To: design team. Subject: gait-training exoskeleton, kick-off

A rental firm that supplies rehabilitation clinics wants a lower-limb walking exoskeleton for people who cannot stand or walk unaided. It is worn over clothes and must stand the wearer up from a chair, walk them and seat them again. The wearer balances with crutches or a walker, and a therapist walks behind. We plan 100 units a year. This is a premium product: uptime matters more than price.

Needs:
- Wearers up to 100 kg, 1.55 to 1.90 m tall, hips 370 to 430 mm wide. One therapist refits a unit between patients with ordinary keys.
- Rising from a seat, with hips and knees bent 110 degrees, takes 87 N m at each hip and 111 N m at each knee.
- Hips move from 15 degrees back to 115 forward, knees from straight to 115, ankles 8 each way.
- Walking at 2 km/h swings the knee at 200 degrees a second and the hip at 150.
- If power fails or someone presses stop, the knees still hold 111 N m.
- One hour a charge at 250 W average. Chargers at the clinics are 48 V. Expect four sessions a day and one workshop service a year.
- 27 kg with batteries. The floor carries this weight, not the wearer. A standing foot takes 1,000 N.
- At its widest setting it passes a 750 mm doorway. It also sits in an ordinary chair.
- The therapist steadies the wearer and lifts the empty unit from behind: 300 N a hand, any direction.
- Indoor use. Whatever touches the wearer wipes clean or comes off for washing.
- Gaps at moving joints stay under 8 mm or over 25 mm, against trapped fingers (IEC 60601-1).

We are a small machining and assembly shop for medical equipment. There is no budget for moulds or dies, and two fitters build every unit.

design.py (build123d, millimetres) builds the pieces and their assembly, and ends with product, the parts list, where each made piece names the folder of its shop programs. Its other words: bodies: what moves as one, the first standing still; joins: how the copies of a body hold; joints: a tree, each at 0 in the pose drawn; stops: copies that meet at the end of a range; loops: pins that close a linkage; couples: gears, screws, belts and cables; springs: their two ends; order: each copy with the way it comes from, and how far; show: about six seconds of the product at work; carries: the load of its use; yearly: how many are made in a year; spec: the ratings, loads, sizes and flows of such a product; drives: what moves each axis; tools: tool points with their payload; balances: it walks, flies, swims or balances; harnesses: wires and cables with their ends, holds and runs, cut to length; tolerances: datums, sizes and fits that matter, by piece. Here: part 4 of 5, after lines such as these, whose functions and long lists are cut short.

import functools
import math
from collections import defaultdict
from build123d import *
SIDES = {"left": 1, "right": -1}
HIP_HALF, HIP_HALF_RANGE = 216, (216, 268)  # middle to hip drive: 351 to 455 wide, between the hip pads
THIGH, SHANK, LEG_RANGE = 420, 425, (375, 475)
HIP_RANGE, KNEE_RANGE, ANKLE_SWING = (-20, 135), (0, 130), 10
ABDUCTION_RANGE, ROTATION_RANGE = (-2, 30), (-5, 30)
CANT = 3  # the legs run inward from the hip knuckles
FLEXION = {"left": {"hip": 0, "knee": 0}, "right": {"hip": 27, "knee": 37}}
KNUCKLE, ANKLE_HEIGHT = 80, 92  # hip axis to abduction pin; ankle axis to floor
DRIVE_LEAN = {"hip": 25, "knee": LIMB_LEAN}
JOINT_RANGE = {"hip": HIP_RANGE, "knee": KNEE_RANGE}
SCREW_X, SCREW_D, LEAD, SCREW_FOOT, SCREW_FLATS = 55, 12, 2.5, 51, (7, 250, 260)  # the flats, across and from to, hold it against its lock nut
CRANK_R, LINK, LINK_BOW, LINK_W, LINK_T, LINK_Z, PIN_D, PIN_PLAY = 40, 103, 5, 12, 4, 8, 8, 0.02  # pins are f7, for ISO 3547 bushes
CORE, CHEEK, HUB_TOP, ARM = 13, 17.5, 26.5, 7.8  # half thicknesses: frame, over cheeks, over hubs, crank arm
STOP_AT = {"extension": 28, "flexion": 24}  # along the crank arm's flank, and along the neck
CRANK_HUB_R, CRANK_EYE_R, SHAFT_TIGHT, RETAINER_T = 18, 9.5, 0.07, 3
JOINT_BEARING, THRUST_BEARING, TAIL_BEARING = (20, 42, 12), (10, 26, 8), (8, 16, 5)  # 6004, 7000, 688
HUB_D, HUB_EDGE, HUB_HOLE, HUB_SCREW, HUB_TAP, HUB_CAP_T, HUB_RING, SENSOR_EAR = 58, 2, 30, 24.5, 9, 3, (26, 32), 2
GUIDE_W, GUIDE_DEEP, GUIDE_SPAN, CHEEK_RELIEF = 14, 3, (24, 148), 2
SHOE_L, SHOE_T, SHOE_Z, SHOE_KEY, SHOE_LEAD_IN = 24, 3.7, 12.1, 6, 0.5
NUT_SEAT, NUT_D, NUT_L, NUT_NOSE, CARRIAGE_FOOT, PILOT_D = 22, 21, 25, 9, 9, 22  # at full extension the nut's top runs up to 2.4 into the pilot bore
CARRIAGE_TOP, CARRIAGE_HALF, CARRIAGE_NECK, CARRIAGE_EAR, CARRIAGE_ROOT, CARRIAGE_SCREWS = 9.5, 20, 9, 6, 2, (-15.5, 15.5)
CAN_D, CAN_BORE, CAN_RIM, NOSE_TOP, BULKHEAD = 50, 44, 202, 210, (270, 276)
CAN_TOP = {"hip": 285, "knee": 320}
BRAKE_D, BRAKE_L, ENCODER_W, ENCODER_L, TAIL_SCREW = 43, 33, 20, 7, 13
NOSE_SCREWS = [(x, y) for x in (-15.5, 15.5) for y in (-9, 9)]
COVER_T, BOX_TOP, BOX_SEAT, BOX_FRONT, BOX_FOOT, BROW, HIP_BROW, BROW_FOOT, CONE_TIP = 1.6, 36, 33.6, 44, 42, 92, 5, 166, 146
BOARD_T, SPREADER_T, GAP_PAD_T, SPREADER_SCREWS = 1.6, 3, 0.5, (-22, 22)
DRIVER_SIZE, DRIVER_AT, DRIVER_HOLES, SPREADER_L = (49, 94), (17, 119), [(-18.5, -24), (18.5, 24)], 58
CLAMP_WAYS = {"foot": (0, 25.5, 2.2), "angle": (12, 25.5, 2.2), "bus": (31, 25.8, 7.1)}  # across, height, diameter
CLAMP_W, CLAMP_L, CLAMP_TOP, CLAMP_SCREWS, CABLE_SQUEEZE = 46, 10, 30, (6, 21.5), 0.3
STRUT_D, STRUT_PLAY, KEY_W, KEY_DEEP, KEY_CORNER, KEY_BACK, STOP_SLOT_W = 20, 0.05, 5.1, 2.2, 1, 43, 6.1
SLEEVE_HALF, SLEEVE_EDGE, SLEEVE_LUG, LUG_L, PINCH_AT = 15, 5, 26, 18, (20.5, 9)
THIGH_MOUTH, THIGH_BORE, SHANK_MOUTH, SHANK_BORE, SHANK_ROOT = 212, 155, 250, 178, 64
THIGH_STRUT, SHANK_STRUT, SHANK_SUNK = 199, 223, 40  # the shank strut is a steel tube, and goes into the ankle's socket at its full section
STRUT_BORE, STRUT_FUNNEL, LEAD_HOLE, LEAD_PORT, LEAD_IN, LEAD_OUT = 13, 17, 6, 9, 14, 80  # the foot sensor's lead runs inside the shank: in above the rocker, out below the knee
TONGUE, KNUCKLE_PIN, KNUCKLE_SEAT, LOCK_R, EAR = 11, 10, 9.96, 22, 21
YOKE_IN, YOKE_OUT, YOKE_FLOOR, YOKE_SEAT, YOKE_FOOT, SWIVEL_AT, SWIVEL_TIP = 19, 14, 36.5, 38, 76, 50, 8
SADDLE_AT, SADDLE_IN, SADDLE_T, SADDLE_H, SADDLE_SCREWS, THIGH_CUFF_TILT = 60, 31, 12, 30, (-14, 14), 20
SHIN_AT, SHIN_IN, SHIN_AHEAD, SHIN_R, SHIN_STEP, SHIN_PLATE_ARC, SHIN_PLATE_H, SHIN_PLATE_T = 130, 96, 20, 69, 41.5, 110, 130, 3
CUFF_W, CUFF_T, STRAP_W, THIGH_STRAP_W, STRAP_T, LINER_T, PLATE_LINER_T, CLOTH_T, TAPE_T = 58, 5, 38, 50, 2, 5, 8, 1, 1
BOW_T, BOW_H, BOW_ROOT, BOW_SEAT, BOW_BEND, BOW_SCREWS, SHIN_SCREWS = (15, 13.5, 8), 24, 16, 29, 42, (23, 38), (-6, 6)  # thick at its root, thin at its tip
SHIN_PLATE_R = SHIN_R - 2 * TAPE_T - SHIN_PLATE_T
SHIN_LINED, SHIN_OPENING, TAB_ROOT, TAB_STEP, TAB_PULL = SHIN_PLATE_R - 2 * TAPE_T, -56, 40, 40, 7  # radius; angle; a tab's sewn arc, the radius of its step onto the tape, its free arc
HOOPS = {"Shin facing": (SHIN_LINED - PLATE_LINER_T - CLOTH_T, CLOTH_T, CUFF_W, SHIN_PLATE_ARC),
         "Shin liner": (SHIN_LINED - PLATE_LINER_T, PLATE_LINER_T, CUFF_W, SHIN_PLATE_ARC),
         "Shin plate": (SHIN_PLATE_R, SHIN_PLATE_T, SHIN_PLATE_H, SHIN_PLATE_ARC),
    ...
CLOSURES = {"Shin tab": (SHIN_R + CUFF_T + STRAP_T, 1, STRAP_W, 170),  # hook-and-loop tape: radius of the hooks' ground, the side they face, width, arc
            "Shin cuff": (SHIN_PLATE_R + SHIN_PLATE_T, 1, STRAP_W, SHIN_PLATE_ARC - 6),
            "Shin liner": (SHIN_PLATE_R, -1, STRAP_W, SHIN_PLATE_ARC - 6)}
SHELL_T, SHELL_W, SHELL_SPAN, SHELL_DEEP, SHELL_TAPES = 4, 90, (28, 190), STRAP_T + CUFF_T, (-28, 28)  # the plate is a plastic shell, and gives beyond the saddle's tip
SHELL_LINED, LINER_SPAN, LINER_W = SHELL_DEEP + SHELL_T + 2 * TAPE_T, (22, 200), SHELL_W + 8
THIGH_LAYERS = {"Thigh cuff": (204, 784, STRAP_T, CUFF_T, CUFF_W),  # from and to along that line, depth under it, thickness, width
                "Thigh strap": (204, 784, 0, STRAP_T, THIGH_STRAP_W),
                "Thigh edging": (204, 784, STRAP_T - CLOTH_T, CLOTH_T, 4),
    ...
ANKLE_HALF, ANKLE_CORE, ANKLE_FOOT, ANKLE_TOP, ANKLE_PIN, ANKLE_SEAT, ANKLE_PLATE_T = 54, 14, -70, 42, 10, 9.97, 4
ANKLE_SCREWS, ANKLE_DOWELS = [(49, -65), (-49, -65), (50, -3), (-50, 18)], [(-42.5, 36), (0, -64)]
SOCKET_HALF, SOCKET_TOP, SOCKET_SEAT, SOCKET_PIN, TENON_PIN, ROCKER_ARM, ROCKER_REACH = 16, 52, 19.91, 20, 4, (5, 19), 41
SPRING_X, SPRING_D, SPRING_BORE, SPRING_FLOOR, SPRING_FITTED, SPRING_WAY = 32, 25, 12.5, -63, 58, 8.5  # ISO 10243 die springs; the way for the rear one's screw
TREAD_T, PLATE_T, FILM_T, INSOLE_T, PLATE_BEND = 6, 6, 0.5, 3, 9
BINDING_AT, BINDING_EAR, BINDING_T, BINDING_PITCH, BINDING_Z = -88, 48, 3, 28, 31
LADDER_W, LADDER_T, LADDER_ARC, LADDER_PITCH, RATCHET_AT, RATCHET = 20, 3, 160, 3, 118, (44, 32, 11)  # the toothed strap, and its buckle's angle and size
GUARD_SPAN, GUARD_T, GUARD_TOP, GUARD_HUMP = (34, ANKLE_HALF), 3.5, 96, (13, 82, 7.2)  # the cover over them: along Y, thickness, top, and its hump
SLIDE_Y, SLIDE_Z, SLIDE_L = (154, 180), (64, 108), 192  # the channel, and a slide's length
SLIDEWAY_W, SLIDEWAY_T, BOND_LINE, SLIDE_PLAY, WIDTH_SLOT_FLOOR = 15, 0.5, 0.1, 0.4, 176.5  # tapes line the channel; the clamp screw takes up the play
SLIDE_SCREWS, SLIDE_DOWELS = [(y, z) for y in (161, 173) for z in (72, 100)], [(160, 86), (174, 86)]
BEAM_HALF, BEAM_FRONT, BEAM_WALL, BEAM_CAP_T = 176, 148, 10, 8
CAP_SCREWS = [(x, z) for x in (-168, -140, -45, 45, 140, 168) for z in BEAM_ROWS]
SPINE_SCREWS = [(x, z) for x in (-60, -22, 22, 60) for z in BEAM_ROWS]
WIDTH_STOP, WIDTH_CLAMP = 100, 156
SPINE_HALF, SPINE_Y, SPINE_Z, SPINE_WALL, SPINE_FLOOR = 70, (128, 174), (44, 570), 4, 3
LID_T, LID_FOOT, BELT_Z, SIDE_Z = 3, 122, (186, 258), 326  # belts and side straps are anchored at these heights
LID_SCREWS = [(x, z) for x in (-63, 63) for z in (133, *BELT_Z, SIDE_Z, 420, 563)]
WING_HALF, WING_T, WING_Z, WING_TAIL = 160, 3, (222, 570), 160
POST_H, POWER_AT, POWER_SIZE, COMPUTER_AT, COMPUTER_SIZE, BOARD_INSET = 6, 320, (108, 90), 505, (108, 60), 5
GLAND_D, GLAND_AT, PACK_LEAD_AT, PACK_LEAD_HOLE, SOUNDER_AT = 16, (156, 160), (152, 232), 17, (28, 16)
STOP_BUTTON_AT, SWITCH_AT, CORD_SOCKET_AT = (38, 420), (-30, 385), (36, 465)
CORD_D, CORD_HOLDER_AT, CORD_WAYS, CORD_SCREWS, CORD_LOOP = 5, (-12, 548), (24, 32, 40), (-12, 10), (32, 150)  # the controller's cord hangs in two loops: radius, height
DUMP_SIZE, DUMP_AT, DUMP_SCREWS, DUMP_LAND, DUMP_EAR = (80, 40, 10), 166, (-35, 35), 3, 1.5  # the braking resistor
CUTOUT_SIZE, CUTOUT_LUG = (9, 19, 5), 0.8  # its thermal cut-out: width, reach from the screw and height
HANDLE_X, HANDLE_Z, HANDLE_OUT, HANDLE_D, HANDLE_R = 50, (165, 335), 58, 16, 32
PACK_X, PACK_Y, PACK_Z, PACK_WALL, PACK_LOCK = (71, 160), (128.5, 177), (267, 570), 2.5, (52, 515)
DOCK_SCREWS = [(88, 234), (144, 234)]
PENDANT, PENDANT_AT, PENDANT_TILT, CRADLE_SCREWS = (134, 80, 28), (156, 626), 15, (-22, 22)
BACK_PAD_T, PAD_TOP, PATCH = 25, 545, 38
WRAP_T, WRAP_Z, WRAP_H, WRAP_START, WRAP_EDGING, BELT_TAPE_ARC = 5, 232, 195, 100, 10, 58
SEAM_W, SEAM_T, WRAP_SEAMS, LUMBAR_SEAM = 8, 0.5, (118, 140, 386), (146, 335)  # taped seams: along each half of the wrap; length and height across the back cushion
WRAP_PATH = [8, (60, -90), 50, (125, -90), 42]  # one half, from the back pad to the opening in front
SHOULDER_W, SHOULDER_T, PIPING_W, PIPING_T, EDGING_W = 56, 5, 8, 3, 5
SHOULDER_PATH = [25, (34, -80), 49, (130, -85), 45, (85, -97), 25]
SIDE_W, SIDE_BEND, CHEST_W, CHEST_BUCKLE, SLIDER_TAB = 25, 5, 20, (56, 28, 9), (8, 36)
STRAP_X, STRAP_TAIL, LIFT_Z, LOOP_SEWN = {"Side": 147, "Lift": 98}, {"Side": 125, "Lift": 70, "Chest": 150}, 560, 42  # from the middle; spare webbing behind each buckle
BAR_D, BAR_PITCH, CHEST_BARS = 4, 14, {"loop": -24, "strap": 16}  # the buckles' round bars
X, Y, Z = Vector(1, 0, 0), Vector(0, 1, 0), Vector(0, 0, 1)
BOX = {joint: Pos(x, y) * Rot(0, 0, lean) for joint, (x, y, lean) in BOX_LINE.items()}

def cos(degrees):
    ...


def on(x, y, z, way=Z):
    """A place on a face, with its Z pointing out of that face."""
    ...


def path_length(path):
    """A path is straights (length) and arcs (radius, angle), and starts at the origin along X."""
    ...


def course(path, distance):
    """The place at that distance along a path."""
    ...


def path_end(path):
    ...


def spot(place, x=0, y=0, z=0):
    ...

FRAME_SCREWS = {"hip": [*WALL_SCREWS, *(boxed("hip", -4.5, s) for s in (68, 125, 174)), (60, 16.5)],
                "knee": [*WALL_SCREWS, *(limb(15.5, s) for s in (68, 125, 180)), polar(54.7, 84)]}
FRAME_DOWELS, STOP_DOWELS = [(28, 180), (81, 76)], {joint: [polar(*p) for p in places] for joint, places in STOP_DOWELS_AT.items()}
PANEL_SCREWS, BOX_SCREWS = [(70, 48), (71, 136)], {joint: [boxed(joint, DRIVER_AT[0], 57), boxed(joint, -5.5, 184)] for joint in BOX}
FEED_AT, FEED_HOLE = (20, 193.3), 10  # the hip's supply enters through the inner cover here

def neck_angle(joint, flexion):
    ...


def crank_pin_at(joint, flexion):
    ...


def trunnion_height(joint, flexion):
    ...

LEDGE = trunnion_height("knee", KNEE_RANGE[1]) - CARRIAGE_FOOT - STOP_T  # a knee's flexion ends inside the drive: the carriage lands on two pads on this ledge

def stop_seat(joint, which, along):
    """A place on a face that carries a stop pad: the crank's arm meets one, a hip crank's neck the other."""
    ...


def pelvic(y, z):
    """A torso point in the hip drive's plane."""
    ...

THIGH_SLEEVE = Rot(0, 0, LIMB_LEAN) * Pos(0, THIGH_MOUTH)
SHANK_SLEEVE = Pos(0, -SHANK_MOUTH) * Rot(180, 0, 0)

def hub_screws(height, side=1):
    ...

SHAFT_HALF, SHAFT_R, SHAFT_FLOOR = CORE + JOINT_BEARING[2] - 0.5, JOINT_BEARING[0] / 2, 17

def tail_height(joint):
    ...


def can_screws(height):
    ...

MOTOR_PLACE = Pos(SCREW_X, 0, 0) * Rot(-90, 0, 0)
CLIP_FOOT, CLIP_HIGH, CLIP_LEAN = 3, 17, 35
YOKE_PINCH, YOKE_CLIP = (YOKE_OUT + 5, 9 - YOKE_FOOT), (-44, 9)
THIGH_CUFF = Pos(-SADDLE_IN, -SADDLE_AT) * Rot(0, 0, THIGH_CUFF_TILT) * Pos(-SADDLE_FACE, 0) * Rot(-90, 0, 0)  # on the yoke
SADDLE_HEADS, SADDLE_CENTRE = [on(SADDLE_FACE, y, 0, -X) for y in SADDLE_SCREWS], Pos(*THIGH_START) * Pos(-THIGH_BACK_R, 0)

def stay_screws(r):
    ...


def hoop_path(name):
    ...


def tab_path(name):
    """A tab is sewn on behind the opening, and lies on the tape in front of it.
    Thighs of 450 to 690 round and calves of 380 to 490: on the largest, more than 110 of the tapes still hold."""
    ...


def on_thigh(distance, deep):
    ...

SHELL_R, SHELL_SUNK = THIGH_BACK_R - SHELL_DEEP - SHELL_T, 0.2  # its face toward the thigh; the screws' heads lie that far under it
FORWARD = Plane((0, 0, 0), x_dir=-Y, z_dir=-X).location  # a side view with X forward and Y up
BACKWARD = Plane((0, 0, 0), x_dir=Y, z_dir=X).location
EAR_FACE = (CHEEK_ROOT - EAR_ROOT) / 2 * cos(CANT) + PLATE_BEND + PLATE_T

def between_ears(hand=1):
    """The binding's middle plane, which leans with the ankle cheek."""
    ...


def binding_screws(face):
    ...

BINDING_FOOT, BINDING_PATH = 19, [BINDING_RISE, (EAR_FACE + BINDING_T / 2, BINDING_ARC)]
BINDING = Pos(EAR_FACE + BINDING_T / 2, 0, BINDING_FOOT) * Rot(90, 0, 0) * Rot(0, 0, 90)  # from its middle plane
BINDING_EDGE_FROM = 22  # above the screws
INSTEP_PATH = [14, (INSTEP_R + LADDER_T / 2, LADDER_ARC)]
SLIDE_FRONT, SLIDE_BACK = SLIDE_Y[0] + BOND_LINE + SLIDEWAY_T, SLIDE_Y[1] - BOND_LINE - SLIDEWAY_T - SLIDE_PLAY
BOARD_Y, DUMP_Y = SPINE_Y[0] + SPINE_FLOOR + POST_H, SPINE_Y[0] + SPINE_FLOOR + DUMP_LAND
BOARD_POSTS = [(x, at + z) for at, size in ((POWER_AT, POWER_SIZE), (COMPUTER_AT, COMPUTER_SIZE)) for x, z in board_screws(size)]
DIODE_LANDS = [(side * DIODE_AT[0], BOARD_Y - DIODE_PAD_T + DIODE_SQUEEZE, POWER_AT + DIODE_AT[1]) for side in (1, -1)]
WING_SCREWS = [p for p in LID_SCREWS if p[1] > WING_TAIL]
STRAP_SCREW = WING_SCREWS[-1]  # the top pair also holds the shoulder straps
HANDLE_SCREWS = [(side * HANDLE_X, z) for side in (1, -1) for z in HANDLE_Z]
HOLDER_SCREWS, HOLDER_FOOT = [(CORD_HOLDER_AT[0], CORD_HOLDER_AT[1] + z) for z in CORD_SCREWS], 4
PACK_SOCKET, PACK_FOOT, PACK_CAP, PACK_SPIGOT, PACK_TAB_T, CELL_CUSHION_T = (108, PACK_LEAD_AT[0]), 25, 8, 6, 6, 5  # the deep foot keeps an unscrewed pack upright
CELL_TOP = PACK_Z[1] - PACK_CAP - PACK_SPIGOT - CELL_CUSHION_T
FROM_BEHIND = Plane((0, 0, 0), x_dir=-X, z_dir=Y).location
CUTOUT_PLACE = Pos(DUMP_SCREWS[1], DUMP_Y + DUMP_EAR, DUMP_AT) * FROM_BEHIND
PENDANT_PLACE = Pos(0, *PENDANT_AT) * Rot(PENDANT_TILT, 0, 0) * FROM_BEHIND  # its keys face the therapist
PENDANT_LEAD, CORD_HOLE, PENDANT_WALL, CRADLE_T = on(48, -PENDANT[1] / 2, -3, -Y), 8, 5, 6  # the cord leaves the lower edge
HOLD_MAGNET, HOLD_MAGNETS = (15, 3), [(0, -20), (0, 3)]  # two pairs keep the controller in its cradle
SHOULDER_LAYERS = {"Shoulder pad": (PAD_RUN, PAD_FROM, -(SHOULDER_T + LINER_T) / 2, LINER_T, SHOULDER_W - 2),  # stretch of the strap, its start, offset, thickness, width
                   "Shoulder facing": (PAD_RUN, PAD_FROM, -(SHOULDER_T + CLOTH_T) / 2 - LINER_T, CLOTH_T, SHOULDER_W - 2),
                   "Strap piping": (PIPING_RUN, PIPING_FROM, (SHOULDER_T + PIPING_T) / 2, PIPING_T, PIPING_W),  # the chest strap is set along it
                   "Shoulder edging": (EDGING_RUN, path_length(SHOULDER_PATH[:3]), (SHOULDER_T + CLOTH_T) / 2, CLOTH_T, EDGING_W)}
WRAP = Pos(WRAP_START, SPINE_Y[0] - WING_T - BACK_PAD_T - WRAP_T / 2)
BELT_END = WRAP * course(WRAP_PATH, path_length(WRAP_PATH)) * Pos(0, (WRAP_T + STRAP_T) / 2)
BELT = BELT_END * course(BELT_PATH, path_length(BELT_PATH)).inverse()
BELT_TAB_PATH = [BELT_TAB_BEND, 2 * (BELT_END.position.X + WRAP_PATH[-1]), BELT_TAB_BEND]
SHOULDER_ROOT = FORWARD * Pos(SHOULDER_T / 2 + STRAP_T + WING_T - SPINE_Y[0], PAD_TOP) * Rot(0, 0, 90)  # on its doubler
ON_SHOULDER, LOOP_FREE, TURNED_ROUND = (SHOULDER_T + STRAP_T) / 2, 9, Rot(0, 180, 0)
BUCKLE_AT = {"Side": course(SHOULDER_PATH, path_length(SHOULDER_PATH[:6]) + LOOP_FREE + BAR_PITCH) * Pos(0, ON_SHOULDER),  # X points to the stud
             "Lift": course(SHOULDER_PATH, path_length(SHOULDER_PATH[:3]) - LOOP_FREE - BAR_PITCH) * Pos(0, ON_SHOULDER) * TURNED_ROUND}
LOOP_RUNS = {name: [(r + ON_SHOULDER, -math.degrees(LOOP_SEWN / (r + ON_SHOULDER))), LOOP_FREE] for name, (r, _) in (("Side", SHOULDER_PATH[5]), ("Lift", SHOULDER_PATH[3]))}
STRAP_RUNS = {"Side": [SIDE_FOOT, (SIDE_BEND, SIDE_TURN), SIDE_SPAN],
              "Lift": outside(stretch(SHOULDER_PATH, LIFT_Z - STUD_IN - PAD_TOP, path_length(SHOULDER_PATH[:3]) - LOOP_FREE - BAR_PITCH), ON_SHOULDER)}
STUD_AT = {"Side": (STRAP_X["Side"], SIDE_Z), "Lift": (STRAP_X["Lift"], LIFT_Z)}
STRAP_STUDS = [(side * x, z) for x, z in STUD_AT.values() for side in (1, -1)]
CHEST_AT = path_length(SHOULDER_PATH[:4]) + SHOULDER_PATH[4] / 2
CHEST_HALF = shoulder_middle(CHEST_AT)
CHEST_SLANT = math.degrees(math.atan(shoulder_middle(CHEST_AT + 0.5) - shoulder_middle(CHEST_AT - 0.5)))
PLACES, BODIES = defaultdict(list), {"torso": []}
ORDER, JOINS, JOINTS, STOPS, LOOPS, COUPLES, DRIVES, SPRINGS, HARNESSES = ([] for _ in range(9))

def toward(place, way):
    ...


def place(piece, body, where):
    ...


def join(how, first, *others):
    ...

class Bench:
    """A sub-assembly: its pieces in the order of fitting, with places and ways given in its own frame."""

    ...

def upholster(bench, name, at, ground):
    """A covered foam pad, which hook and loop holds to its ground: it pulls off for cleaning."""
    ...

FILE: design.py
def axis(name, kind, parent, child, where, way, span=None, now=0, **more):
    JOINTS.append({"name": name, "type": kind, "on": parent, "moves": child, "at": spot(where), "axis": toward(where, way),
                   **({"range": [span[0] - now, span[1] - now]} if span else {}), **more})


def raised(side):
    """Lengths are set, and the foot swings, with the leg off the floor."""
    return {f"{side} {joint}": 80 - angle for joint, angle in FLEXION[side].items()}


def stops(name, low, high=None):
    span = next(j["range"] for j in JOINTS if j["name"] == name)
    STOPS.extend({"joint": name, "at": at, "between": list(pair)} for at, pair in zip(span, (low, high or low)))


def own(joint, piece):
    """A hip has cheeks and covers of its own."""
    return f"Hip {piece[0].lower()}{piece[1:]}" if joint == "hip" else piece

def build_drive(side, joint, frame, out, body, moving):
    """One drive: motor, ball screw, carriage, twin links, crank. out: the sign of Z that faces away from the wearer."""
    name, flexion = f"{side} {joint}", FLEXION[side][joint]
    rotor, slider, links = f"{name} rotor", f"{name} carriage", f"{name} links"
    neck = Rot(0, 0, neck_angle(joint, flexion))
    pin, motor = crank_pin_at(joint, flexion), MOTOR_PLACE
    link, trunnion = Pos(*pin) * Rot(0, 0, -math.degrees(math.asin((SCREW_X - pin[0]) / LINK))), Pos(SCREW_X, trunnion_height(joint, flexion))
    board = BOX[joint] * Pos(*DRIVER_AT) * Rot(0, 90 - 90 * out, 0)

    gear = Bench(f"{name} crank set", frame, moving)
    crank = gear.put("Hip crank" if joint == "hip" else "Shank link", neck)
    shaft = join("press", gear.put("Joint shaft", on(0, 0, 0, Z * out), Z, 50), crank)
    join("glue", gear.put("Encoder magnet", on(0, 0, out * (SHAFT_HALF - 3), Z * out)), shaft)
    join("press", gear.put("Crank bush", link), crank)
    crank_pin = gear.put("Crank pin", link * Pos(0, 0, -LINK_Z - LINK_T), body=links)

    def press_link(bench, s):
        z = s * (LINK_Z + LINK_T / 2) - LINK_T / 2
        plate = join("press", bench.put("Output link", link * Pos(0, 0, z), Z * s, body=links), crank_pin)
        join("press", bench.put("Link bush", trunnion * Pos(0, 0, z), Z * s, body=links), plate)

    def close_linkage(bench):
        press_link(bench, -1)
        bench.several("Guide shoe", [trunnion * on(0, 0, s * SHOE_Z, Z * s) for s in (1, -1)], body=slider)  # their grease keeps them on until the cheeks do

    press_link(gear, 1)
    rider = Bench(f"{name} carriage set", frame * trunnion, slider)
    carriage = rider.put("Nut carriage")
    rider.put("Nut block", on(0, CARRIAGE_TOP, 0, Y))
    rider.several("Carriage screw", [on(x, CARRIAGE_TOP - CARRIAGE_EAR, 0, -Y) for x in CARRIAGE_SCREWS])
    gear.fit(rider, -Z, 40)

    drive = Bench(f"{name} drive", frame, body)
    core = drive.put(f"{joint.title()} frame")
    join("press", core, *drive.several("Dowel", [Pos(*p, -CHEEK) for p in FRAME_DOWELS]))
    if joint == "hip":
        close_linkage(gear)
        anvil = Bench(f"{name} stop", frame, body)
        seat = anvil.put("Stop block")
        dowels = anvil.several("Dowel", [Pos(*p, -CHEEK) for p in STOP_DOWELS[joint]])
        pads = [anvil.put("Stop pad", stop_seat(joint, which, along), Z) for which, along in STOP_AT.items()]
    else:
        seat, dowels = core, drive.several("Dowel", [Pos(*p, -CHEEK) for p in STOP_DOWELS[joint]])
        pads = drive.several("Stop pad", [stop_seat(joint, "extension", STOP_AT["extension"]), *(on(SCREW_X + x, LEDGE, 0, Y) for x in (-5.5, 5.5))], Z)
        drive.fit(gear, Z, 60)
        close_linkage(drive)  # the links straddle the ledge
    join("press", seat, *dowels)
    join("glue", seat, *pads)
    for letter, s in (("B", -1), ("A", 1)):
        wall = Bench(f"{name} cheek {letter}", frame, body)
        cheek = wall.put(own(joint, f"Cheek {letter}"))
        inner, outer = wall.bearing("Joint bearing", on(0, 0, s * CORE, Z * s), moving, Z * -s)
        join("press", outer, cheek)
        join("press", inner, shaft)  # journals are k5, and bushes and dowels oversize as sold; all are drawn at their nominal size
        drive.fit(wall, Z * s, 50)
        drive.several("Cheek screw", [on(*p, s * CHEEK, Z * s) for p in FRAME_SCREWS[joint]])
        if s < 0:
            if joint == "hip":
                drive.fit(anvil, Z, 40)
                join("press", cheek, *dowels)
                drive.fit(gear, Z, 60)
            screw = place(f"{joint.title()} ball screw", rotor, frame * motor)
            nut = place("Ball nut", slider, frame * trunnion * on(0, NUT_SEAT, 0, Y))
            drive.step([screw, nut], Y, 170)

    nose = drive.put("Bearing nose", motor, travel=130)
    for k in (2, 1):
        inner, outer = drive.bearing("Thrust bearing", motor * Pos(0, 0, NOSE_TOP - k * THRUST_BEARING[2]), rotor, Y, 120)
        join("press", inner, screw)  # transition fits; the lock nut and the retainer clamp the rings
        join("press", outer, nose)
    drive.put("Lock nut", motor * Pos(0, 0, NOSE_TOP), travel=100, body=rotor)
    drive.put("Bearing retainer", motor * Pos(0, 0, NOSE_TOP), travel=100)
    drive.several("Nose screw", [motor * on(*p, NOSE_TOP + RETAINER_T) for p in NOSE_SCREWS], travel=130)
    magnets = join("glue", drive.put("Motor rotor", motor, travel=100, body=rotor), screw)
    shell = Bench(f"{name} can", frame * motor, body)
    can = shell.put(f"{joint.title()} motor can")
    stator = join("glue", shell.put("Motor stator", way=-Z, travel=80), can)
    drive.fit(shell, Y, 120)
    drive.several("Can screw", [motor * p for p in can_screws(CAN_RIM + 4.5)])
    inner, outer = drive.bearing("Tail bearing", motor * Pos(0, 0, BULKHEAD[0] + 0.5), rotor, Y, 60)
    join("press", inner, screw)
    join("glue", outer, can)
    tail, brake = motor * Pos(0, 0, tail_height(joint)), None
    if joint == "knee":
        join("press", drive.put("Brake hub", motor * Pos(0, 0, BULKHEAD[1]), travel=50, body=rotor), screw)
        brake = drive.put("Knee brake", motor * Pos(0, 0, BULKHEAD[1]), travel=50)
    join("glue", drive.put("Encoder magnet", tail, body=rotor), screw)
    encoder = drive.put("Motor encoder", tail)
    drive.several("Brake screw" if brake else "Encoder screw", [tail * on(0, s * TAIL_SCREW, ENCODER_L) for s in (1, -1)], travel=50)

    sensor = drive.put("Joint encoder", on(0, 0, out * HUB_TOP, Z * out))
    drive.several("Board screw", hub_screws(HUB_TOP + SENSOR_EAR, out))
    cap = drive.put("Hub cap", on(0, 0, -out * HUB_TOP, Z * -out))
    drive.several("Can screw", hub_screws(HUB_TOP + HUB_CAP_T, -out))
    if joint == "hip":
        upholster(drive, "Hip pad", on(0, 0, -out * (HUB_TOP + HUB_CAP_T), Z * -out) * Rot(0, 0, -out * DRIVE_LEAN[joint]), cap)
    drive.put("Heat spreader", board * Pos(0, 0, CHEEK))
    drive.several("Spreader screw", [board * on(0, y, CHEEK + SPREADER_T) for y in SPREADER_SCREWS])
    drive.put("Thermal pad", board * Pos(0, 0, CHEEK + SPREADER_T))
    driver = drive.put("Driver board", board * Pos(0, 0, CHEEK + SPREADER_T + GAP_PAD_T))
    drive.several("Panel screw", [board * on(*p, CHEEK + SPREADER_T + GAP_PAD_T + BOARD_T) for p in DRIVER_HOLES])
    exit_ = board * Pos(0, BOX_FOOT + CLAMP_L / 2 - DRIVER_AT[1], 0)
    clamp = drive.put("Cable clamp", exit_ * Pos(0, 0, CHEEK))
    drive.several("Cable clamp screw", [exit_ * on(f - DRIVER_AT[0], 0, CLAMP_TOP) for f in CLAMP_SCREWS])
    lid = Bench(f"{name} cap", frame * motor * Pos(0, 0, CAN_TOP[joint]), body)
    join("press", lid.put("Can cap"), *lid.several("Cap insert", [p * Pos(0, 0, -3) for p in can_screws(-4.5)]))  # melted in
    drive.fit(lid, Y, 40)
    drive.several("Can screw", [motor * p for p in can_screws(CAN_TOP[joint] - 4.5)])
    join("glue", drive.put(f"{joint.title()} lead cover", motor, -X, 10), can)
    cover = drive.put(own(joint, f"Inner cover {'B' if out > 0 else 'A'}"), way=Z * -out)
    drive.several("Panel screw", [on(*p, -out * (CHEEK + COVER_T), Z * -out) for p in PANEL_SCREWS + BOX_SCREWS[joint]])
    grommet = join("snap", drive.put("Grommet", on(*FEED_AT, -out * (CHEEK + COVER_T), Z * -out)), cover) if joint == "hip" else None

    axis(name, "hinge", body, moving, frame, -Z, JOINT_RANGE[joint], flexion)
    axis(links, "hinge", moving, links, frame * link, Z)
    axis(slider, "slide", body, slider, frame * trunnion, Y, (GUIDE_SPAN[0] + SHOE_L / 2 + 2, GUIDE_SPAN[1] - SHOE_L / 2 - 4), trunnion.position.Y)
    axis(rotor, "hinge", body, rotor, frame * motor, Z)
    stops(name, (crank, pads[0]), (crank if joint == "hip" else carriage, pads[1]))
    LOOPS.append({"between": [links, slider], "at": spot(frame * trunnion), "axis": toward(frame, Z)})
    COUPLES.append({"follows": rotor, "drive": slider, "ratio": -360 / LEAD, "between": [screw, nut], "unit": True})
    # 1.8 N m through a 2.5 mm lead at 90 % is 4.07 kN. Less the shoes' friction, the crank makes of it, in N m at degrees of flexion:
    #   hip    65 at -20, 121 at 0, 126 at 90, 115 at 100, 105 at 110, 94 at 120, 77 at 135
    #   knee   81 at 0, 109 at 10, 140 at 90, 131 at 100, 120 at 110, 99 at 130; its brake holds 197 at 90 and 170 at 110
    DRIVES.append({"joint": name, "by": [stator, magnets], **({"rated": 36, "peak": 115, "speed": 250, "brake": True} if brake else {"rated": 32, "peak": 105, "speed": 180})})
    return drive, {"name": name, "joint": joint, "frame": frame, "out": out, "body": body, "core": core, "crank": crank, "motor": frame * motor, "board": frame * board, "driver": driver,
                   "stator": stator, "encoder": encoder, "brake": brake, "sensor": sensor, "clamp": clamp, "grommet": grommet}


def close_drive(bench, unit, clipped):
    frame, out, way = unit["frame"], unit["out"], Z * unit["out"]
    unit["cover"] = bench.put(own(unit["joint"], f"Outer cover {'A' if out > 0 else 'B'}"), frame, Vector(toward(frame, way)), 50, unit["body"])
    seats = [frame * on(*p, out * (CHEEK + COVER_T), way) for p in PANEL_SCREWS]
    if clipped:
        unit["clip at"] = seats.pop() * Rot(0, 0, out * CLIP_LEAN)
        unit["clip"] = bench.put("Cable clip", unit["clip at"], body=unit["body"])
        bench.put("Board screw", unit["clip at"] * Pos(0, 0, CLIP_FOOT), body=unit["body"])
    bench.several("Panel screw", seats, body=unit["body"])
    bench.several("Box screw", [frame * on(*p, out * BOX_SEAT, way) for p in BOX_SCREWS[unit["joint"]]], body=unit["body"])


def lock_sleeve(bench, mouth, body):
    bench.put("Sleeve clamp screw", mouth * Pos(-PINCH_AT[0], -PINCH_AT[1], ARM), body=body)
    return bench.put("Key screw", mouth * on(KEY_DEEP - STRUT_D / 2 - 8.2, -KEY_BACK, 0, -X), travel=15, body=body)


def lay_hoop(bench, name, middle, level=0):
    """Slides a layer into a cuff, with its middle at that angle."""
    (r, arc), = hoop_path(name)
    return bench.put(name, Rot(0, 0, middle - arc / 2) * Pos(r, 0, level) * Rot(0, 0, 90), -Z if level < 0 else Z, 70)


def sew_shin_cuff(bench):
    """Padding, edging and strap of a cuff, and the tab that closes it, with a ring to pull it by."""
    path, edge = tab_path("Shin tab"), (CUFF_W - HOOPS["Shin edging"][2]) / 2
    cuff, strap = (lay_hoop(bench, f"Shin {layer}", SHIN_OPENING + 180) for layer in ("cuff", "strap"))
    join("sew", cuff, strap, *(lay_hoop(bench, "Shin edging", SHIN_OPENING + 180, side * edge) for side in (1, -1)))
    hooks, loops = (lay_hoop(bench, f"Shin tab {half} tape", SHIN_OPENING - 1 + path[2][1] + CLOSURES["Shin tab"][3] / 2) for half in ("hook", "loop"))
    root = Rot(0, 0, SHIN_OPENING - 2 - TAB_ROOT) * Pos(path[0][0], 0) * Rot(0, 0, 90)
    tab = bench.put("Shin tab", root, Z, 70)
    join("sew", strap, hooks, tab)
    join("sew", tab, loops, bench.put("Strap ring", root * pull_ring(path)))
    return cuff


def pull_ring(path):
    return path_end(path) * on(4, 0.8 - STRAP_T / 2, 0, -Y)


def build_foot(side, ankle):
    s, foot, lower = SIDES[side], f"{side} foot", f"{side} lower shank"
    sole, block = ankle * Rot(0, -s * CANT, 0) * Pos(0, 0, -ANKLE_HEIGHT), ankle * FORWARD
    stem = Bench(f"{side} ankle stem", block, lower)
    rocker = stem.put("Ankle rocker")
    join("press", stem.put("Pivot bush"), rocker)
    strut_ = join("press", stem.put(f"Shank strut {side}", FORWARD.inverse() * Pos(0, 0, SOCKET_TOP + SHANK_STRUT), Y), rocker)
    join("press", stem.put("Tenon pin", Pos(0, SOCKET_PIN)), rocker)
    inlet = on(0, SOCKET_TOP + LEAD_IN, s * (STRUT_D - STRUT_PLAY) / 2, Z * s)

    bench = Bench(f"{side} foot set", block, foot)
    flat_, up = block.inverse() * sole, Vector(toward(block.inverse() * sole, Z))
    plate = bench.put(f"Footplate {side}", flat_)
    join("glue", bench.put(f"Tread {side}", flat_, -up), plate)
    sensor = join("glue", bench.put(f"Foot sensor {side}", flat_, travel=120), plate)
    join("glue", bench.put(f"Insole {side}", flat_, travel=120), sensor)
    cage = Bench(f"{side} ankle cage", block, foot)
    frame = join("press", cage.put("Ankle frame"), *cage.several("Dowel", [Pos(*p, -CHEEK) for p in ANKLE_DOWELS]))
    buffer = join("glue", cage.put("Ankle stop pad", Rot(0, 0, -ANKLE_SWING) * on(0, ROCKER_ARM[1], 0, Y), Z), frame)
    bench.fit(cage, Z * -s, 40)
    front, rear = ([on(x, y, s * (ANKLE_CORE + PLATE_T), Z * s) for x, y in ANKLE_SCREWS if x * end > 0] for end in (1, -1))
    bench.several("Anchor screw", front, travel=20)
    pin = join("press", bench.put("Ankle pin", on(0, 0, s * (ANKLE_CORE + PLATE_T), Z * -s)), plate)
    bench.fit(stem, Z * -s, 50)
    seat = SPRING_FLOOR + SPRING_FITTED
    for which, x in (("front", SPRING_X), ("rear", -SPRING_X)):
        stack = Bench(f"{side} {which} ankle spring", block, foot)
        SPRINGS.append({"copy": stack.put("Ankle spring", on(x, SPRING_FLOOR, 0, Y)), "from": [foot, spot(block, x, SPRING_FLOOR)], "to": [lower, spot(block, x, seat)]})
        stack.put("Spring seat", on(x, seat, 0, Y), body=lower)
        bench.fit(stack, Z * -s, 40)
    join("press", bench.put("Ankle plate", Pos(0, 0, -s * (ANKLE_CORE + ANKLE_PLATE_T / 2) - ANKLE_PLATE_T / 2), Z * -s), pin)
    bench.several("Plate screw", [on(*p, -s * (ANKLE_CORE + ANKLE_PLATE_T), Z * -s) for p in ANKLE_SCREWS])
    bench.put("Spring screw", on(-SPRING_X, seat + 20, 0, Y), travel=70, body=lower)  # these two preload the springs
    bench.put("Knob nut", on(SPRING_X, ROCKER_ARM[1], 0, Y), travel=50, body=lower)
    bench.put("Ankle knob", on(SPRING_X, seat + 40, 0, Y), travel=70, body=lower)
    instep = flat_ * between_ears(s)
    flaps = [bench.put("Foot binding", instep * Rot(0, 0, angle) * BINDING, up, 110) for angle in (0, 180)]
    for flap, angle in zip(flaps, (0, 180)):
        edge = instep * Rot(0, 0, angle) * BINDING * Pos(BINDING_EDGE_FROM, -(BINDING_T + CLOTH_T) / 2)
        join("sew", flap, *(bench.put(f"Binding edging {letter}", edge, up, 110) for letter in "AB"))
    bench.several("Strap washer", [instep * p for p in binding_screws(EAR_FACE + BINDING_T)])
    bench.several("Binding screw", [instep * p for p in binding_screws(EAR_FACE + BINDING_T + 1)])
    over = instep * Rot(0, 0, 90 + 90 * s) * BINDING * Pos(BINDING_PATH[0] - INSTEP_PATH[0], -(BINDING_T + LADDER_T) / 2)
    outer, inner = flaps[::s]
    ratchet = over * course(INSTEP_PATH, path_length([INSTEP_PATH[0], (INSTEP_PATH[1][0], RATCHET_AT)])) * on(0, LADDER_T / 2, 0, -Y)
    bench.step([join("sew", place("Instep strap", foot, block * over), inner), join("sew", place("Binding buckle", foot, block * ratchet), outer)], up, 90)
    axis(f"{side} ankle", "hinge", lower, foot, ankle, -X, (-ANKLE_SWING, ANKLE_SWING), after=raised(side))
    stops(f"{side} ankle", (rocker, frame), (rocker, buffer))
    return bench, {"strut": strut_, "sensor": sensor, "sole": sole, "ankle": ankle, "cover screws": [block * p * Pos(0, 0, GUARD_T) for p in rear], "bush at": block * inlet}


def build_shin_cuffs(bench, side, link):
    s, body = SIDES[side], f"{side} shank"
    centre = link * Pos(SHIN_AHEAD, -SHIN_AT, s * SHIN_IN) * Rot(-90, 0, 0)
    bow = link * Plane((BOW_ROOT, -SHIN_AT, -s * ARM), x_dir=X, z_dir=Y * -s).location
    cuffs = Bench(f"{side} shin support", centre, body)
    plate = lay_hoop(cuffs, "Shin plate", 0)
    cuffs.put("Shin bow", centre.inverse() * bow, X, 80)
    cuffs.several("Plate screw", [on(SHIN_PLATE_R - 0.12, 0, z, -X) for z in SHIN_SCREWS])
    for which, level in (("upper", SHIN_STEP), ("lower", -SHIN_STEP)):
        frame, way = centre * Pos(0, 0, level) * Rot(90 - 90 * s, 0, 0), Z if level > 0 else -Z
        join("glue", plate, *(lay_hoop(cuffs, f"Shin {layer} hook tape", 0, level) for layer in ("cuff", "liner")))
        sewn = Bench(f"{side} {which} shin cuff", frame, body)
        cuff = sew_shin_cuff(sewn)
        join("sew", lay_hoop(sewn, "Calf liner", 180), cuff, lay_hoop(sewn, "Calf facing", 180))
        join("sew", lay_hoop(sewn, "Shin cuff loop tape", 0), cuff)
        cuffs.fit(sewn, way, 70)
        liner = Bench(f"{side} {which} shin liner", frame, body)  # foam laminated with its facing; it pulls out for washing
        join("glue", *(lay_hoop(liner, f"Shin {layer}", 0) for layer in ("liner", "facing", "liner loop tape")))
        cuffs.fit(liner, way, 70)
    bench.fit(cuffs, Vector(toward(link, X)), 200)
    bench.several("Bow screw", [link * on(x, -SHIN_AT, -s * (ARM + BOW_T[0]), Z * -s) for x in BOW_SCREWS], body=body)


def build_thigh_cuff(bench, side, yoke):
    """The plate clamps cuff, strap and the tab's root to the saddle. The cuff comes round the front of the thigh, and the tab round its inner side."""
    def lay(on_bench, name, level=0):
        start, _, deep, t, _ = THIGH_LAYERS[name]
        return on_bench.put(name, on_thigh(start, deep + t / 2) * Pos(0, 0, level), -Z if level < 0 else Z, LINER_W + 2)

    body, centre = f"{side} hip yoke", yoke * THIGH_CUFF * Rot(90 - 90 * SIDES[side], 0, 0)
    inward, ahead = Vector(toward(centre, -X)), Vector(toward(centre, -Y))
    bench.put("Cuff saddle", centre, -ahead, 150, body)
    bench.several("Saddle screw", [centre * p for p in SADDLE_HEADS], body=body)
    sewn, root, edge = Bench(f"{side} thigh support", centre, body), on_thigh(0, -STRAP_T / 2), (CUFF_W - THIGH_LAYERS["Thigh edging"][4]) / 2
    cuff, strap = lay(sewn, "Thigh cuff"), lay(sewn, "Thigh strap")
    join("sew", cuff, strap, *(lay(sewn, "Thigh edging", end * edge) for end in (1, -1)), join("sew", lay(sewn, "Front liner"), lay(sewn, "Front facing")))
    hooks, loops, tab = lay(sewn, "Thigh tab hook tape"), lay(sewn, "Thigh tab loop tape"), sewn.put("Thigh tab", root, Z, 70)
    join("sew", strap, hooks, tab)
    join("sew", tab, loops, sewn.put("Thigh ring", root * pull_ring(tab_path("Thigh tab"))))
    shell = Bench(f"{side} thigh shell", centre, body)
    join("glue", lay(shell, "Thigh plate"), *(lay(shell, "Thigh liner hook tape", z) for z in SHELL_TAPES))
    sewn.fit(shell, Z, LINER_W)
    bench.fit(sewn, [inward * 8 + ahead * 6, ahead * 220])
    bench.several("Cuff screw", [centre * p for p in stay_screws(SHELL_R + SHELL_SUNK)], body=body)
    liner = Bench(f"{side} thigh liner", centre, body)
    join("glue", lay(liner, "Thigh liner"), lay(liner, "Thigh facing"), *(lay(liner, "Thigh liner loop tape", z) for z in SHELL_TAPES))
    bench.fit(liner, [inward * 10 + ahead * 30, Vector(toward(yoke * THIGH_CUFF, Z)) * 82, ahead * 220])


def build_leg(robot, side, torso, width_stop):
    s, pose = SIDES[side], FLEXION[side]
    pelvis, crank, knuckle, upper, thigh, shank = (f"{side} {n}" for n in ("pelvis", "hip crank", "hip yoke", "upper thigh", "thigh", "shank"))
    at_hip = torso * Pos(s * HIP_HALF, 0, 0)
    at_pin = at_hip * Rot(-pose["hip"], 0, 0) * Pos(0, 0, -KNUCKLE)
    canted = at_pin * Rot(0, s * CANT, 0)
    at_knee = canted * Pos(0, 0, KNUCKLE - THIGH)
    at_shank = at_knee * Rot(pose["knee"], 0, 0)
    front_view = Plane((0, 0, 0), x_dir=X * s, z_dir=Y * -s).location
    yoke, down = canted * front_view, Vector(toward(canted, -Z))

    hip_frame = at_hip * BACKWARD * Rot(0, 0, -DRIVE_LEAN["hip"])
    slide = f"Hip slide-{len(PLACES['Hip slide']) + 1}"
    axis(f"{side} hip width", "slide", "torso", pelvis, torso * Pos(s * BEAM_HALF, sum(SLIDE_Y) / 2, sum(SLIDE_Z) / 2), X * s, HIP_HALF_RANGE, HIP_HALF)
    width = JOINTS[-1]
    bench, hip = build_drive(side, "hip", hip_frame, s, pelvis, crank)
    dowels = bench.several("Dowel", [on(*pelvic(*p), s * (CORE - 35), Z * s) for p in SLIDE_DOWELS])
    join("press", hip["core"], *dowels)
    bench.put("Hip slide", hip_frame.inverse() * at_hip * Pos(-s * CORE, 0, sum(SLIDE_Z) / 2) * Rot(0, 90 - 90 * s, 0), Z * -s)
    bench.several("Slide screw", [on(*pelvic(*p), s * CORE, Z * s) for p in SLIDE_SCREWS], travel=70)
    robot.fit(bench, X * s, 200)
    key = robot.put("Width stop screw", width_stop, travel=20)
    width["holds_by"] = [robot.put("Width clamp screw", torso * on(s * WIDTH_CLAMP, SLIDE_BACK + 10, sum(SLIDE_Z) / 2, Y)), slide]
    stops(width["name"], (slide, key))

    join("press", robot.put("Pivot bush", yoke, body=crank), hip["crank"])
    fork = robot.put("Hip yoke", yoke, down, 60, knuckle)
    join("press", robot.put("Knuckle pin", yoke * Pos(0, 0, -20), Vector(toward(at_pin, -Y)), 60, knuckle), fork)
    lock = at_pin * Pos(0, 0, -LOCK_R)
    robot.several("Abduction washer", [lock * on(0, end * EAR, 0, Y * end) for end in (1, -1)], body=crank)
    bolt = robot.put("Abduction clamp screw", lock * on(0, -EAR - 1.6, 0, -Y), travel=70, body=crank)
    robot.put("Abduction nut", lock * on(0, EAR + 1.6, 0, Y), body=crank)
    strut_ = robot.put(f"Thigh strut {side}", canted * Pos(0, 0, -YOKE_SEAT), down, 60, upper)
    swivel = robot.put("Swivel screw", yoke * on(-SWIVEL_TIP - 10, -SWIVEL_AT, 0, -X), body=knuckle)
    robot.put("Yoke clamp screw", yoke * on(*YOKE_PINCH, SLEEVE_HALF), body=knuckle)
    clip_at = canted * Pos(s * YOKE_OUT, YOKE_CLIP[1], YOKE_CLIP[0]) * Plane((0, 0, 0), x_dir=-Y, z_dir=X * s).location
    clip = robot.put("Cable clip", clip_at, body=knuckle)
    robot.put("Board screw", clip_at * Pos(0, 0, CLIP_FOOT), body=knuckle)
    axis(f"{side} abduction", "hinge", crank, knuckle, at_pin, Y * -s, ABDUCTION_RANGE, holds_by=[fork, hip["crank"]])
    axis(f"{side} leg rotation", "hinge", knuckle, upper, canted * Pos(0, 0, -SADDLE_AT), Z * s, ROTATION_RANGE, holds_by=[fork, strut_])
    stops(f"{side} abduction", (fork, bolt))
    stops(f"{side} leg rotation", (strut_, swivel))

    knee_frame = at_knee * FORWARD * Rot(0, 0, -DRIVE_LEAN["knee"])
    sleeve_ = f"Knee frame-{len(PLACES['Knee frame']) + 1}"
    axis(f"{side} thigh length", "slide", upper, thigh, at_knee * Pos(0, 0, THIGH_MOUTH), -Z, LEG_RANGE, THIGH, holds_by=[sleeve_, strut_], after=raised(side))
    bench, knee = build_drive(side, "knee", knee_frame, -s, thigh, shank)
    robot.fit(bench, down, 130)
    stops(f"{side} thigh length", (strut_, lock_sleeve(robot, knee_frame * THIGH_SLEEVE, thigh)))

    outlet, spare = (at_shank * on(end * CORE, 0, -LEAD_OUT, X * end) for end in (s, -s))
    strut_ = f"Shank strut {side}-1"
    axis(f"{side} shank length", "slide", shank, f"{side} lower shank", at_shank * Pos(0, 0, -SHANK_MOUTH), -Z, LEG_RANGE, SHANK, holds_by=[knee["crank"], strut_], after=raised(side))
    bench, foot = build_foot(side, at_shank * Pos(0, 0, -SHANK))
    robot.fit(bench, Vector(toward(at_shank, -Z)), 150)
    key = lock_sleeve(robot, at_shank * FORWARD * SHANK_SLEEVE, shank)
    stops(f"{side} shank length", (strut_, key))
    bush = robot.put("Lead bush", outlet, body=shank)  # the split bushes close round the foot sensor's lead, which is in by now
    join("glue", knee["crank"], bush, robot.put("Blind bush", spare, body=shank))
    foot["bush"] = join("glue", robot.put("Strut bush", foot["bush at"], body=f"{side} lower shank"), strut_)
    foot["cover"] = robot.put(f"Sensor cover {side}", foot["sole"], Vector(toward(foot["sole"], Z - X * s)).normalized(), 30, f"{side} foot")
    robot.several("Cover screw", foot["cover screws"], travel=20, body=f"{side} foot")

    for unit in (hip, knee):
        close_drive(robot, unit, clipped=unit is knee)
    build_shin_cuffs(robot, side, at_shank * FORWARD)
    return {"side": side, "hip": hip, "knee": knee, "foot": foot, "yoke": yoke, "clip": clip, "clip at": clip_at, "bush": bush, "bush at": outlet, "shank": at_shank, "key": key}


def build_shoulder_harness(robot, torso):
    root, y, lying = torso * SHOULDER_ROOT, SPINE_Y[0] - WING_T - STRAP_T, on(0, -STRAP_T / 2, 0, Y)
    chest = course(SHOULDER_PATH, CHEST_AT) * on(0, SHOULDER_T / 2 + PIPING_T, 0, Y)

    def thread_in(bench, piece, at):
        copy = place(piece, "torso", root * at)
        bench.steps.append({"put": [copy], "in_place": "threaded"})
        return copy

    ends = []
    for side, s in SIDES.items():
        sewn, anchor = Bench(f"{side} shoulder strap", root, "torso"), torso * on(s * STRAP_SCREW[0], y, STRAP_SCREW[1], -Y)
        strap = sewn.put(f"Shoulder strap {side}")
        layers = [(name, 0) for name in SHOULDER_LAYERS if "edging" not in name] + [("Shoulder edging", end * (SHOULDER_W - EDGING_W) / 2) for end in (1, -1)]
        foam, facing, piping, *edging = (sewn.put(f"{name} {side}", course(SHOULDER_PATH, SHOULDER_LAYERS[name][1]) * Pos(0, SHOULDER_LAYERS[name][2], z), Z * math.copysign(1, z or -s), 160) for name, z in layers)
        join("sew", strap, join("sew", foam, facing), piping, *edging, sewn.put("Strap doubler", root.inverse() * anchor * Pos(0, 0, -STRAP_T), Y))
        for name, at in BUCKLE_AT.items():
            bar = Pos(0, 0, -s * STRAP_X[name]) * at
            sewn.put("Ladder buckle", bar * lying)
            join("sew", thread_in(sewn, f"{name} buckle loop", bar * Pos(-BAR_PITCH, 0) * path_end(LOOP_RUNS[name]).inverse()), strap)
            thread_in(sewn, f"{name} strap", bar * TURNED_ROUND * path_end(STRAP_RUNS[name]).inverse())
        inward = chest * Rot(0, 0, 90 + 90 * s) * Pos(0, -CHEST_HALF)  # Y points to the middle
        slider = join("clamp", sewn.put("Piping clip", inward * Rot(0, 0, s * CHEST_SLANT)), piping)
        robot.fit(sewn, [-Y * 9, Z * 300])
        robot.put("Strap washer", anchor * Pos(0, 0, SHOULDER_T), travel=10)
        robot.put("Harness screw", anchor * Pos(0, 0, SHOULDER_T + 1), travel=25)
        studs = [torso * on(s * x, y, z, -Y) for x, z in STUD_AT.values()]
        robot.several("Strap washer", studs, travel=10)
        robot.several("Strap nut", [p * Pos(0, 0, 1) for p in studs], travel=12)
        ends.append((slider, inward * Pos(0, SLIDER_TAB[0]) * Rot(0, 0, 90) * lying.inverse()))
    robot.step([place(half, "torso", root * chest * Rot(0, 0, -90)) for half in ("Chest buckle", "Chest buckle tongue")], -Y, 40)
    for web, (slider, at) in zip(("Chest loop", "Chest strap"), ends):
        join("sew", thread_in(robot, web, at), slider)

def build_torso(robot, torso):
    back, front = FROM_BEHIND, Plane.XZ.location
    rows = SLIDE_Z[0] + 1 + SLIDEWAY_W / 2, SLIDE_Z[1] - 1 - SLIDEWAY_W / 2
    lining = [*(on(0, SLIDE_Y[0], z, Y) for z in rows), on(0, sum(SLIDE_Y) / 2, SLIDE_Z[0]), on(0, sum(SLIDE_Y) / 2, SLIDE_Z[1], -Z)]
    join("glue", robot.put("Pelvic beam", torso), *robot.several("Slideway tape", [torso * p * Pos(0, 0, BOND_LINE) for p in lining], Y))
    closer = Bench("beam cap", torso, "torso")
    join("glue", closer.put("Beam cap", Pos(0, SLIDE_Y[1], 0) * back), *closer.several("Slideway tape", [on(0, SLIDE_Y[1] - BOND_LINE, z, -Y) for z in rows]))
    robot.fit(closer, Y, 40)
    robot.several("Beam screw", [torso * on(x, SLIDE_Y[1] + BEAM_CAP_T, z, Y) for x, z in CAP_SCREWS])
    spine = robot.put("Spine", torso, -Y, 60)
    robot.several("Spine screw", [torso * on(x, SPINE_Y[0] + 6, z, -Y) for x, z in SPINE_SCREWS])
    wings = Bench("back plate", torso * Pos(0, SPINE_Y[0], 0) * front, "torso")
    plate = join("press", wings.put("Back plate"), *wings.several("Strap stud", [Pos(*p) for p in STRAP_STUDS], -Z))
    robot.fit(wings, -Y, 40)
    robot.several("Plate screw", [torso * on(x, SPINE_Y[0] - WING_T, z, -Y) for x, z in WING_SCREWS if BELT_Z[1] < z < PAD_TOP])
    for side, s in SIDES.items():
        cup = Bench(f"{side} dock", torso, "torso")
        # the inserts are melted in
        dock = join("press", cup.put(f"Battery dock {side}"), *cup.several("Dock insert", [on(s * x, SPINE_Y[0], z, -Y) for x, z in DOCK_SCREWS]))
        join("glue", cup.put("Dock plug", Pos(s * PACK_SOCKET[0], PACK_SOCKET[1])), dock)
        robot.fit(cup, X * s, 100)
        robot.several("Plate screw", [torso * on(s * x, SPINE_Y[0] - WING_T, z, -Y) for x, z in DOCK_SCREWS])
        robot.put("Cable gland", torso * on(s * SPINE_HALF, *GLAND_AT, X * s))
    robot.put("Braking resistor", torso * Pos(0, DUMP_Y, DUMP_AT) * back, travel=60)
    robot.put("Resistor screw", torso * on(DUMP_SCREWS[0], DUMP_Y + DUMP_EAR, DUMP_AT, Y), travel=60)
    robot.put("Thermal cut-out", torso * CUTOUT_PLACE, travel=60)
    robot.put("Binding screw", torso * CUTOUT_PLACE * Pos(0, 0, CUTOUT_LUG), travel=60)
    robot.several("Diode thermal pad", [torso * on(*p, Y) for p in DIODE_LANDS], travel=60)
    for piece, z in (("Power board", POWER_AT), ("Computer board", COMPUTER_AT)):
        robot.put(piece, torso * Pos(0, BOARD_Y, z) * back, travel=60)
    robot.several("Panel screw", [torso * on(x, BOARD_Y + BOARD_T, z, Y) for x, z in BOARD_POSTS], travel=60)

    legs = [build_leg(robot, side, torso, torso * on(s * WIDTH_STOP, WIDTH_SLOT_FLOOR + 10.4, sum(SLIDE_Z) / 2, Y)) for side, s in SIDES.items()]

    face = torso * Pos(0, SPINE_Y[1], 0) * back
    panel = Bench("back panel", face, "torso")
    lid = join("press", panel.put("Spine lid"), *panel.several("Clinch nut", [on(s * PACK_LOCK[0], PACK_LOCK[1], 0, -Z) for s in (1, -1)]))
    for s in (1, -1):
        panel.put("Handle", back.inverse() * Pos(s * HANDLE_X, LID_T, HANDLE_Z[0]), Z)
    panel.several("Handle screw", [on(*p, 0, -Z) for p in HANDLE_SCREWS])
    panel.put("Stop button", on(*STOP_BUTTON_AT, LID_T))
    panel.put("Stop button nut", on(*STOP_BUTTON_AT, 0, -Z))
    join("snap", panel.put("Power switch", on(*SWITCH_AT, LID_T)), lid)
    panel.put("Cord socket", on(*CORD_SOCKET_AT, LID_T))
    panel.put("Gland nut", on(*CORD_SOCKET_AT, 0, -Z))
    panel.put("Cord holder", on(*CORD_HOLDER_AT, LID_T))
    panel.several("Binding screw", [on(*p, LID_T + HOLDER_FOOT) for p in HOLDER_SCREWS], travel=60)
    robot.fit(panel, Y, 60)
    robot.several("Plate screw", [torso * on(x, SPINE_Y[1] + LID_T, z, Y) for x, z in LID_SCREWS])
    for side, s in SIDES.items():
        pack = Bench(f"{side} battery", torso, "torso")
        case = pack.put(f"Battery case {side}")
        pack.put("Cell pack", Pos(s * PACK_SOCKET[0], PACK_SOCKET[1]) * Rot(0, 0, 90 - 90 * s), travel=340)
        pack.put("Cell cushion", Pos(0, 0, CELL_TOP + CELL_CUSHION_T / 2) * Rot(0, 90 - 90 * s, 0) * Pos(0, 0, -CELL_CUSHION_T / 2), Z)
        join("glue", pack.put(f"Battery cap {side}"), case)
        robot.fit(pack, [Z * (PACK_FOOT + 2), X * (s * 120)])
        robot.put("Battery thumb screw", torso * on(s * PACK_LOCK[0], PACK_Y[1] + PACK_TAB_T, PACK_LOCK[1], Y))
    cradle = robot.put("Controller cradle", torso)
    robot.several("Anchor screw", [torso * on(x, PENDANT_AT[0] - 16, SPINE_Z[1] + CRADLE_T) for x in CRADLE_SCREWS], travel=80)
    pendant = Bench("hand controller", torso * PENDANT_PLACE, "torso")
    case = pendant.put("Controller case")
    for p in HOLD_MAGNETS:
        fixed = join("glue", robot.put("Controller magnet", pendant.frame * on(*p, -PENDANT[2] / 2 - HOLD_MAGNET[1])), cradle)
        join("magnet", join("glue", pendant.put("Controller magnet", on(*p, HOLD_MAGNET[1] - PENDANT[2] / 2, -Z)), case), fixed)
    join("glue", case, pendant.put("Cord bush", PENDANT_LEAD), pendant.put("Keypad display"))
    robot.fit(pendant, Vector(toward(PENDANT_PLACE, Y)), 70)

    y = SPINE_Y[0] - WING_T
    halves = Pos(), Rot(0, 180, 0)
    belts = {z: [robot.put("Torso belt", torso * Pos(0, 0, z) * half * BELT, -Y, 30) for half in halves] for z in BELT_Z}
    anchors = [torso * on(x, y - STRAP_T, z, -Y) for x, z in WING_SCREWS if z in BELT_Z]
    robot.several("Strap washer", anchors)
    robot.several("Anchor screw", [p * Pos(0, 0, 1) for p in anchors])
    back_pad = upholster(robot, "Back pad", torso * Pos(0, y, 0) * front, plate)
    upholster(robot, "Back cushion", torso * Pos(0, y - BACK_PAD_T, 0) * front, back_pad)
    upholster(robot, "Sacral pad", torso * Pos(0, SPINE_Y[0], 0) * front, spine)
    wraps = []
    for side, half in zip(SIDES, halves):
        sewn, edge = Bench(f"{side} wrap", torso * Pos(0, 0, WRAP_Z) * half * WRAP, "torso"), path_end(WRAP_PATH[:2])
        wraps.append(sewn.put("Torso wrap"))
        join("sew", wraps[-1], *(sewn.put("Wrap edging", edge * Pos(0, (WRAP_T + CLOTH_T) / 2, end * (WRAP_H - WRAP_EDGING) / 2), Z * end) for end in (1, -1)),
             *sewn.several("Wrap seam", [course(WRAP_PATH, distance) * on(0, WRAP_T / 2, 0, Y) for distance in WRAP_SEAMS]))
        robot.fit(sewn, Z, 450)
    for z in BELT_Z:
        face, tapes = Pos(BELT_END.position.X + 2, BELT_END.position.Y - STRAP_T / 2), {}
        join("sew", robot.put("Belt lap tape", torso * face * Pos(0, STRAP_T + WRAP_T + TAPE_T / 2, z), Z, WRAP_H), wraps[0])
        for k, kind in enumerate(("hook", "loop")):
            tapes[kind] = robot.several(f"Belt {kind} tape", [torso * Pos(0, 0, z) * half * face * Pos(0, -(k + 0.5) * TAPE_T) for half in halves], -Y, 200)
        for belt, wrap, hooks in zip(belts[z], wraps, tapes["hook"]):
            join("sew", belt, wrap, hooks)
        start = Pos(0, face.position.Y - 2 * TAPE_T - STRAP_T / 2) * course(BELT_TAB_PATH, path_length(BELT_TAB_PATH) / 2).inverse()
        tab = robot.put("Belt tab", torso * Pos(0, 0, z) * start, -Y, 90)
        join("sew", tab, *tapes["loop"], *robot.several("D-ring", [torso * Pos(0, 0, z) * half * start * pull_ring(BELT_TAB_PATH) for half in halves]))
    build_shoulder_harness(robot, torso)
    for leg in legs:
        build_thigh_cuff(robot, leg["side"], leg["yoke"])
    return legs


TORSO = Pos(0, 0, ANKLE_HEIGHT + KNUCKLE + (THIGH + SHANK - KNUCKLE) * cos(CANT))
ROBOT = Bench("robot", Pos(), "torso")
LEGS = build_torso(ROBOT, TORSO)

# VBAT   48 V, 30 A peak: two packs, each through a 15 A fuse and a diode on the power board.
# +48V   to each leg's two bridges, 10.4 A on two contacts, 15 A fuse: VBAT through the main switch, which conducts only through the stop button's first
#        contact and the computer's MAIN. From 58 V on, a chopper puts what the drives give back into the braking resistor.
# ON     48 V, 1 A fuse: VBAT through the resistor's thermal cut-out and the power switch. If the chopper sticks, the cut-out opens: +5V and RUN go, the main
#        switch takes the packs off the resistor, and the brakes close.
# RUN    24 V regulated, 0.9 A of 1 A, from a converter behind ON, the stop button's second contact and the computer's ENABLE. It alone feeds the knee brakes and
#        the drivers' gates and logic, so the button takes the torque off and closes the brakes even while the motors feed +48V, or if the main switch has failed.
# +5V    1 A, from ON through the power board's other converter: computer board and hand controller.
# +12V, +5V, +3V3 on each driver board, from RUN: gates, encoders, logic and foot sensor.
# Each driver board: J1 the feed (hip) or the brake (knee), J2 the bus between hip and knee, J3 motor, J4 motor encoder, J5 joint encoder, J6 foot sensor.
# A motor takes 5.2 A at its rated torque, 14 A while the wearer rises, and 17 A at most.
# The CAN bus, a screened twisted pair, runs from knee to knee, with the computer in its middle; a switch on the two knee drivers puts 120 ohms across each end.
COLOURS = "red", "black", "yellow", "green", "white", "blue", "orange", "violet", "grey"
DRIVE_LEADS = {"hip": {"motor": (80, 80), "encoder": (168, 180), "angle": (35, 42)},  # free lengths, with the box on cheek A and on cheek B
               "knee": {"motor": (105, 95), "encoder": (222, 202), "brake": (170, 188), "angle": (34, 36.6)}}
DRIVE_TURNS = {"hip": {"motor": [(28, 190, 10), (30, 189, 22)], "encoder": [(27, 198, 10), (28, 196, 28)]},  # where the leads turn from the shoulder into the box
               "knee": {"motor": [(8, 191, 8), (-2, 190, 21)], "encoder": [(8, 197, 8), (0, 196, 24)], "brake": [(5, 195, 2), (-4, 193, 28)]}}


def end_at(copy, by, where, out, **more):
    return {"on": copy, "by": by, "at": spot(where), "out": toward(where, out), **more}


def socket(board, ref, threaded=False):
    return {"board": board, "ref": ref, **({"fitted_in_place": True} if threaded else {})}


def hold(copy, where, along, **more):
    return {"by": copy, "at": spot(where), "along": toward(where, along), **more}


def wires(nets, sizes, colours=COLOURS):
    return {"wires": [[net, f"a.{k}", f"b.{k}", f"{size} {colour}", amps] for k, (net, (size, amps), colour) in enumerate(zip(nets.split(), sizes, colours), 1)]}


def cable(nets, kind, d, amps):
    return {"cables": [{"kind": kind, "d": d, "from": "a", "to": "b", "cores": [[net, str(k), str(k), COLOURS[k - 1], amps] for k, net in enumerate(nets.split(), 1)]}]}


def bus(feed, amps):
    """A leg's bus: feed and return twice, the RUN line and the CAN pair."""
    power = [[net, f"a.{k}", f"b.{k}", f"AWG20 silicone {colour}", amps / 2] for net, colour, pins in ((feed, "red", (1, 5)), ("GND", "black", (2, 6))) for k in pins]
    pair = {"kind": "2x0.08 screened twisted pair robot cable", "d": 3.5, "from": "a", "to": "b", "cores": [["CANH", "4", "4", "yellow", 0.05], ["CANL", "8", "8", "green", 0.05]]}
    return {"wires": [*power, ["RUN", "a.3", "b.3", "AWG24 silicone orange", 0.45]], "cables": [pair]}


def harness(name, after, a, b, via, conductors, cover=None, **holds):
    HARNESSES.append({"name": name, "after": after, "ends": {"a": a, "b": b}, "holds": holds,
                      "runs": [{"via": ["a", *via, "b"], **({"cover": cover} if cover else {})}], **conductors})


def clamp_way(unit, name):
    across, z, _ = CLAMP_WAYS[name]
    return unit["board"] * Pos(across - DRIVER_AT[0], BOX_FOOT + CLAMP_L / 2 - DRIVER_AT[1], z)


def beside(unit, x, y, z):
    """A point of a drive, with z counted away from the wearer."""
    return spot(unit["frame"], x, y, unit["out"] * z)
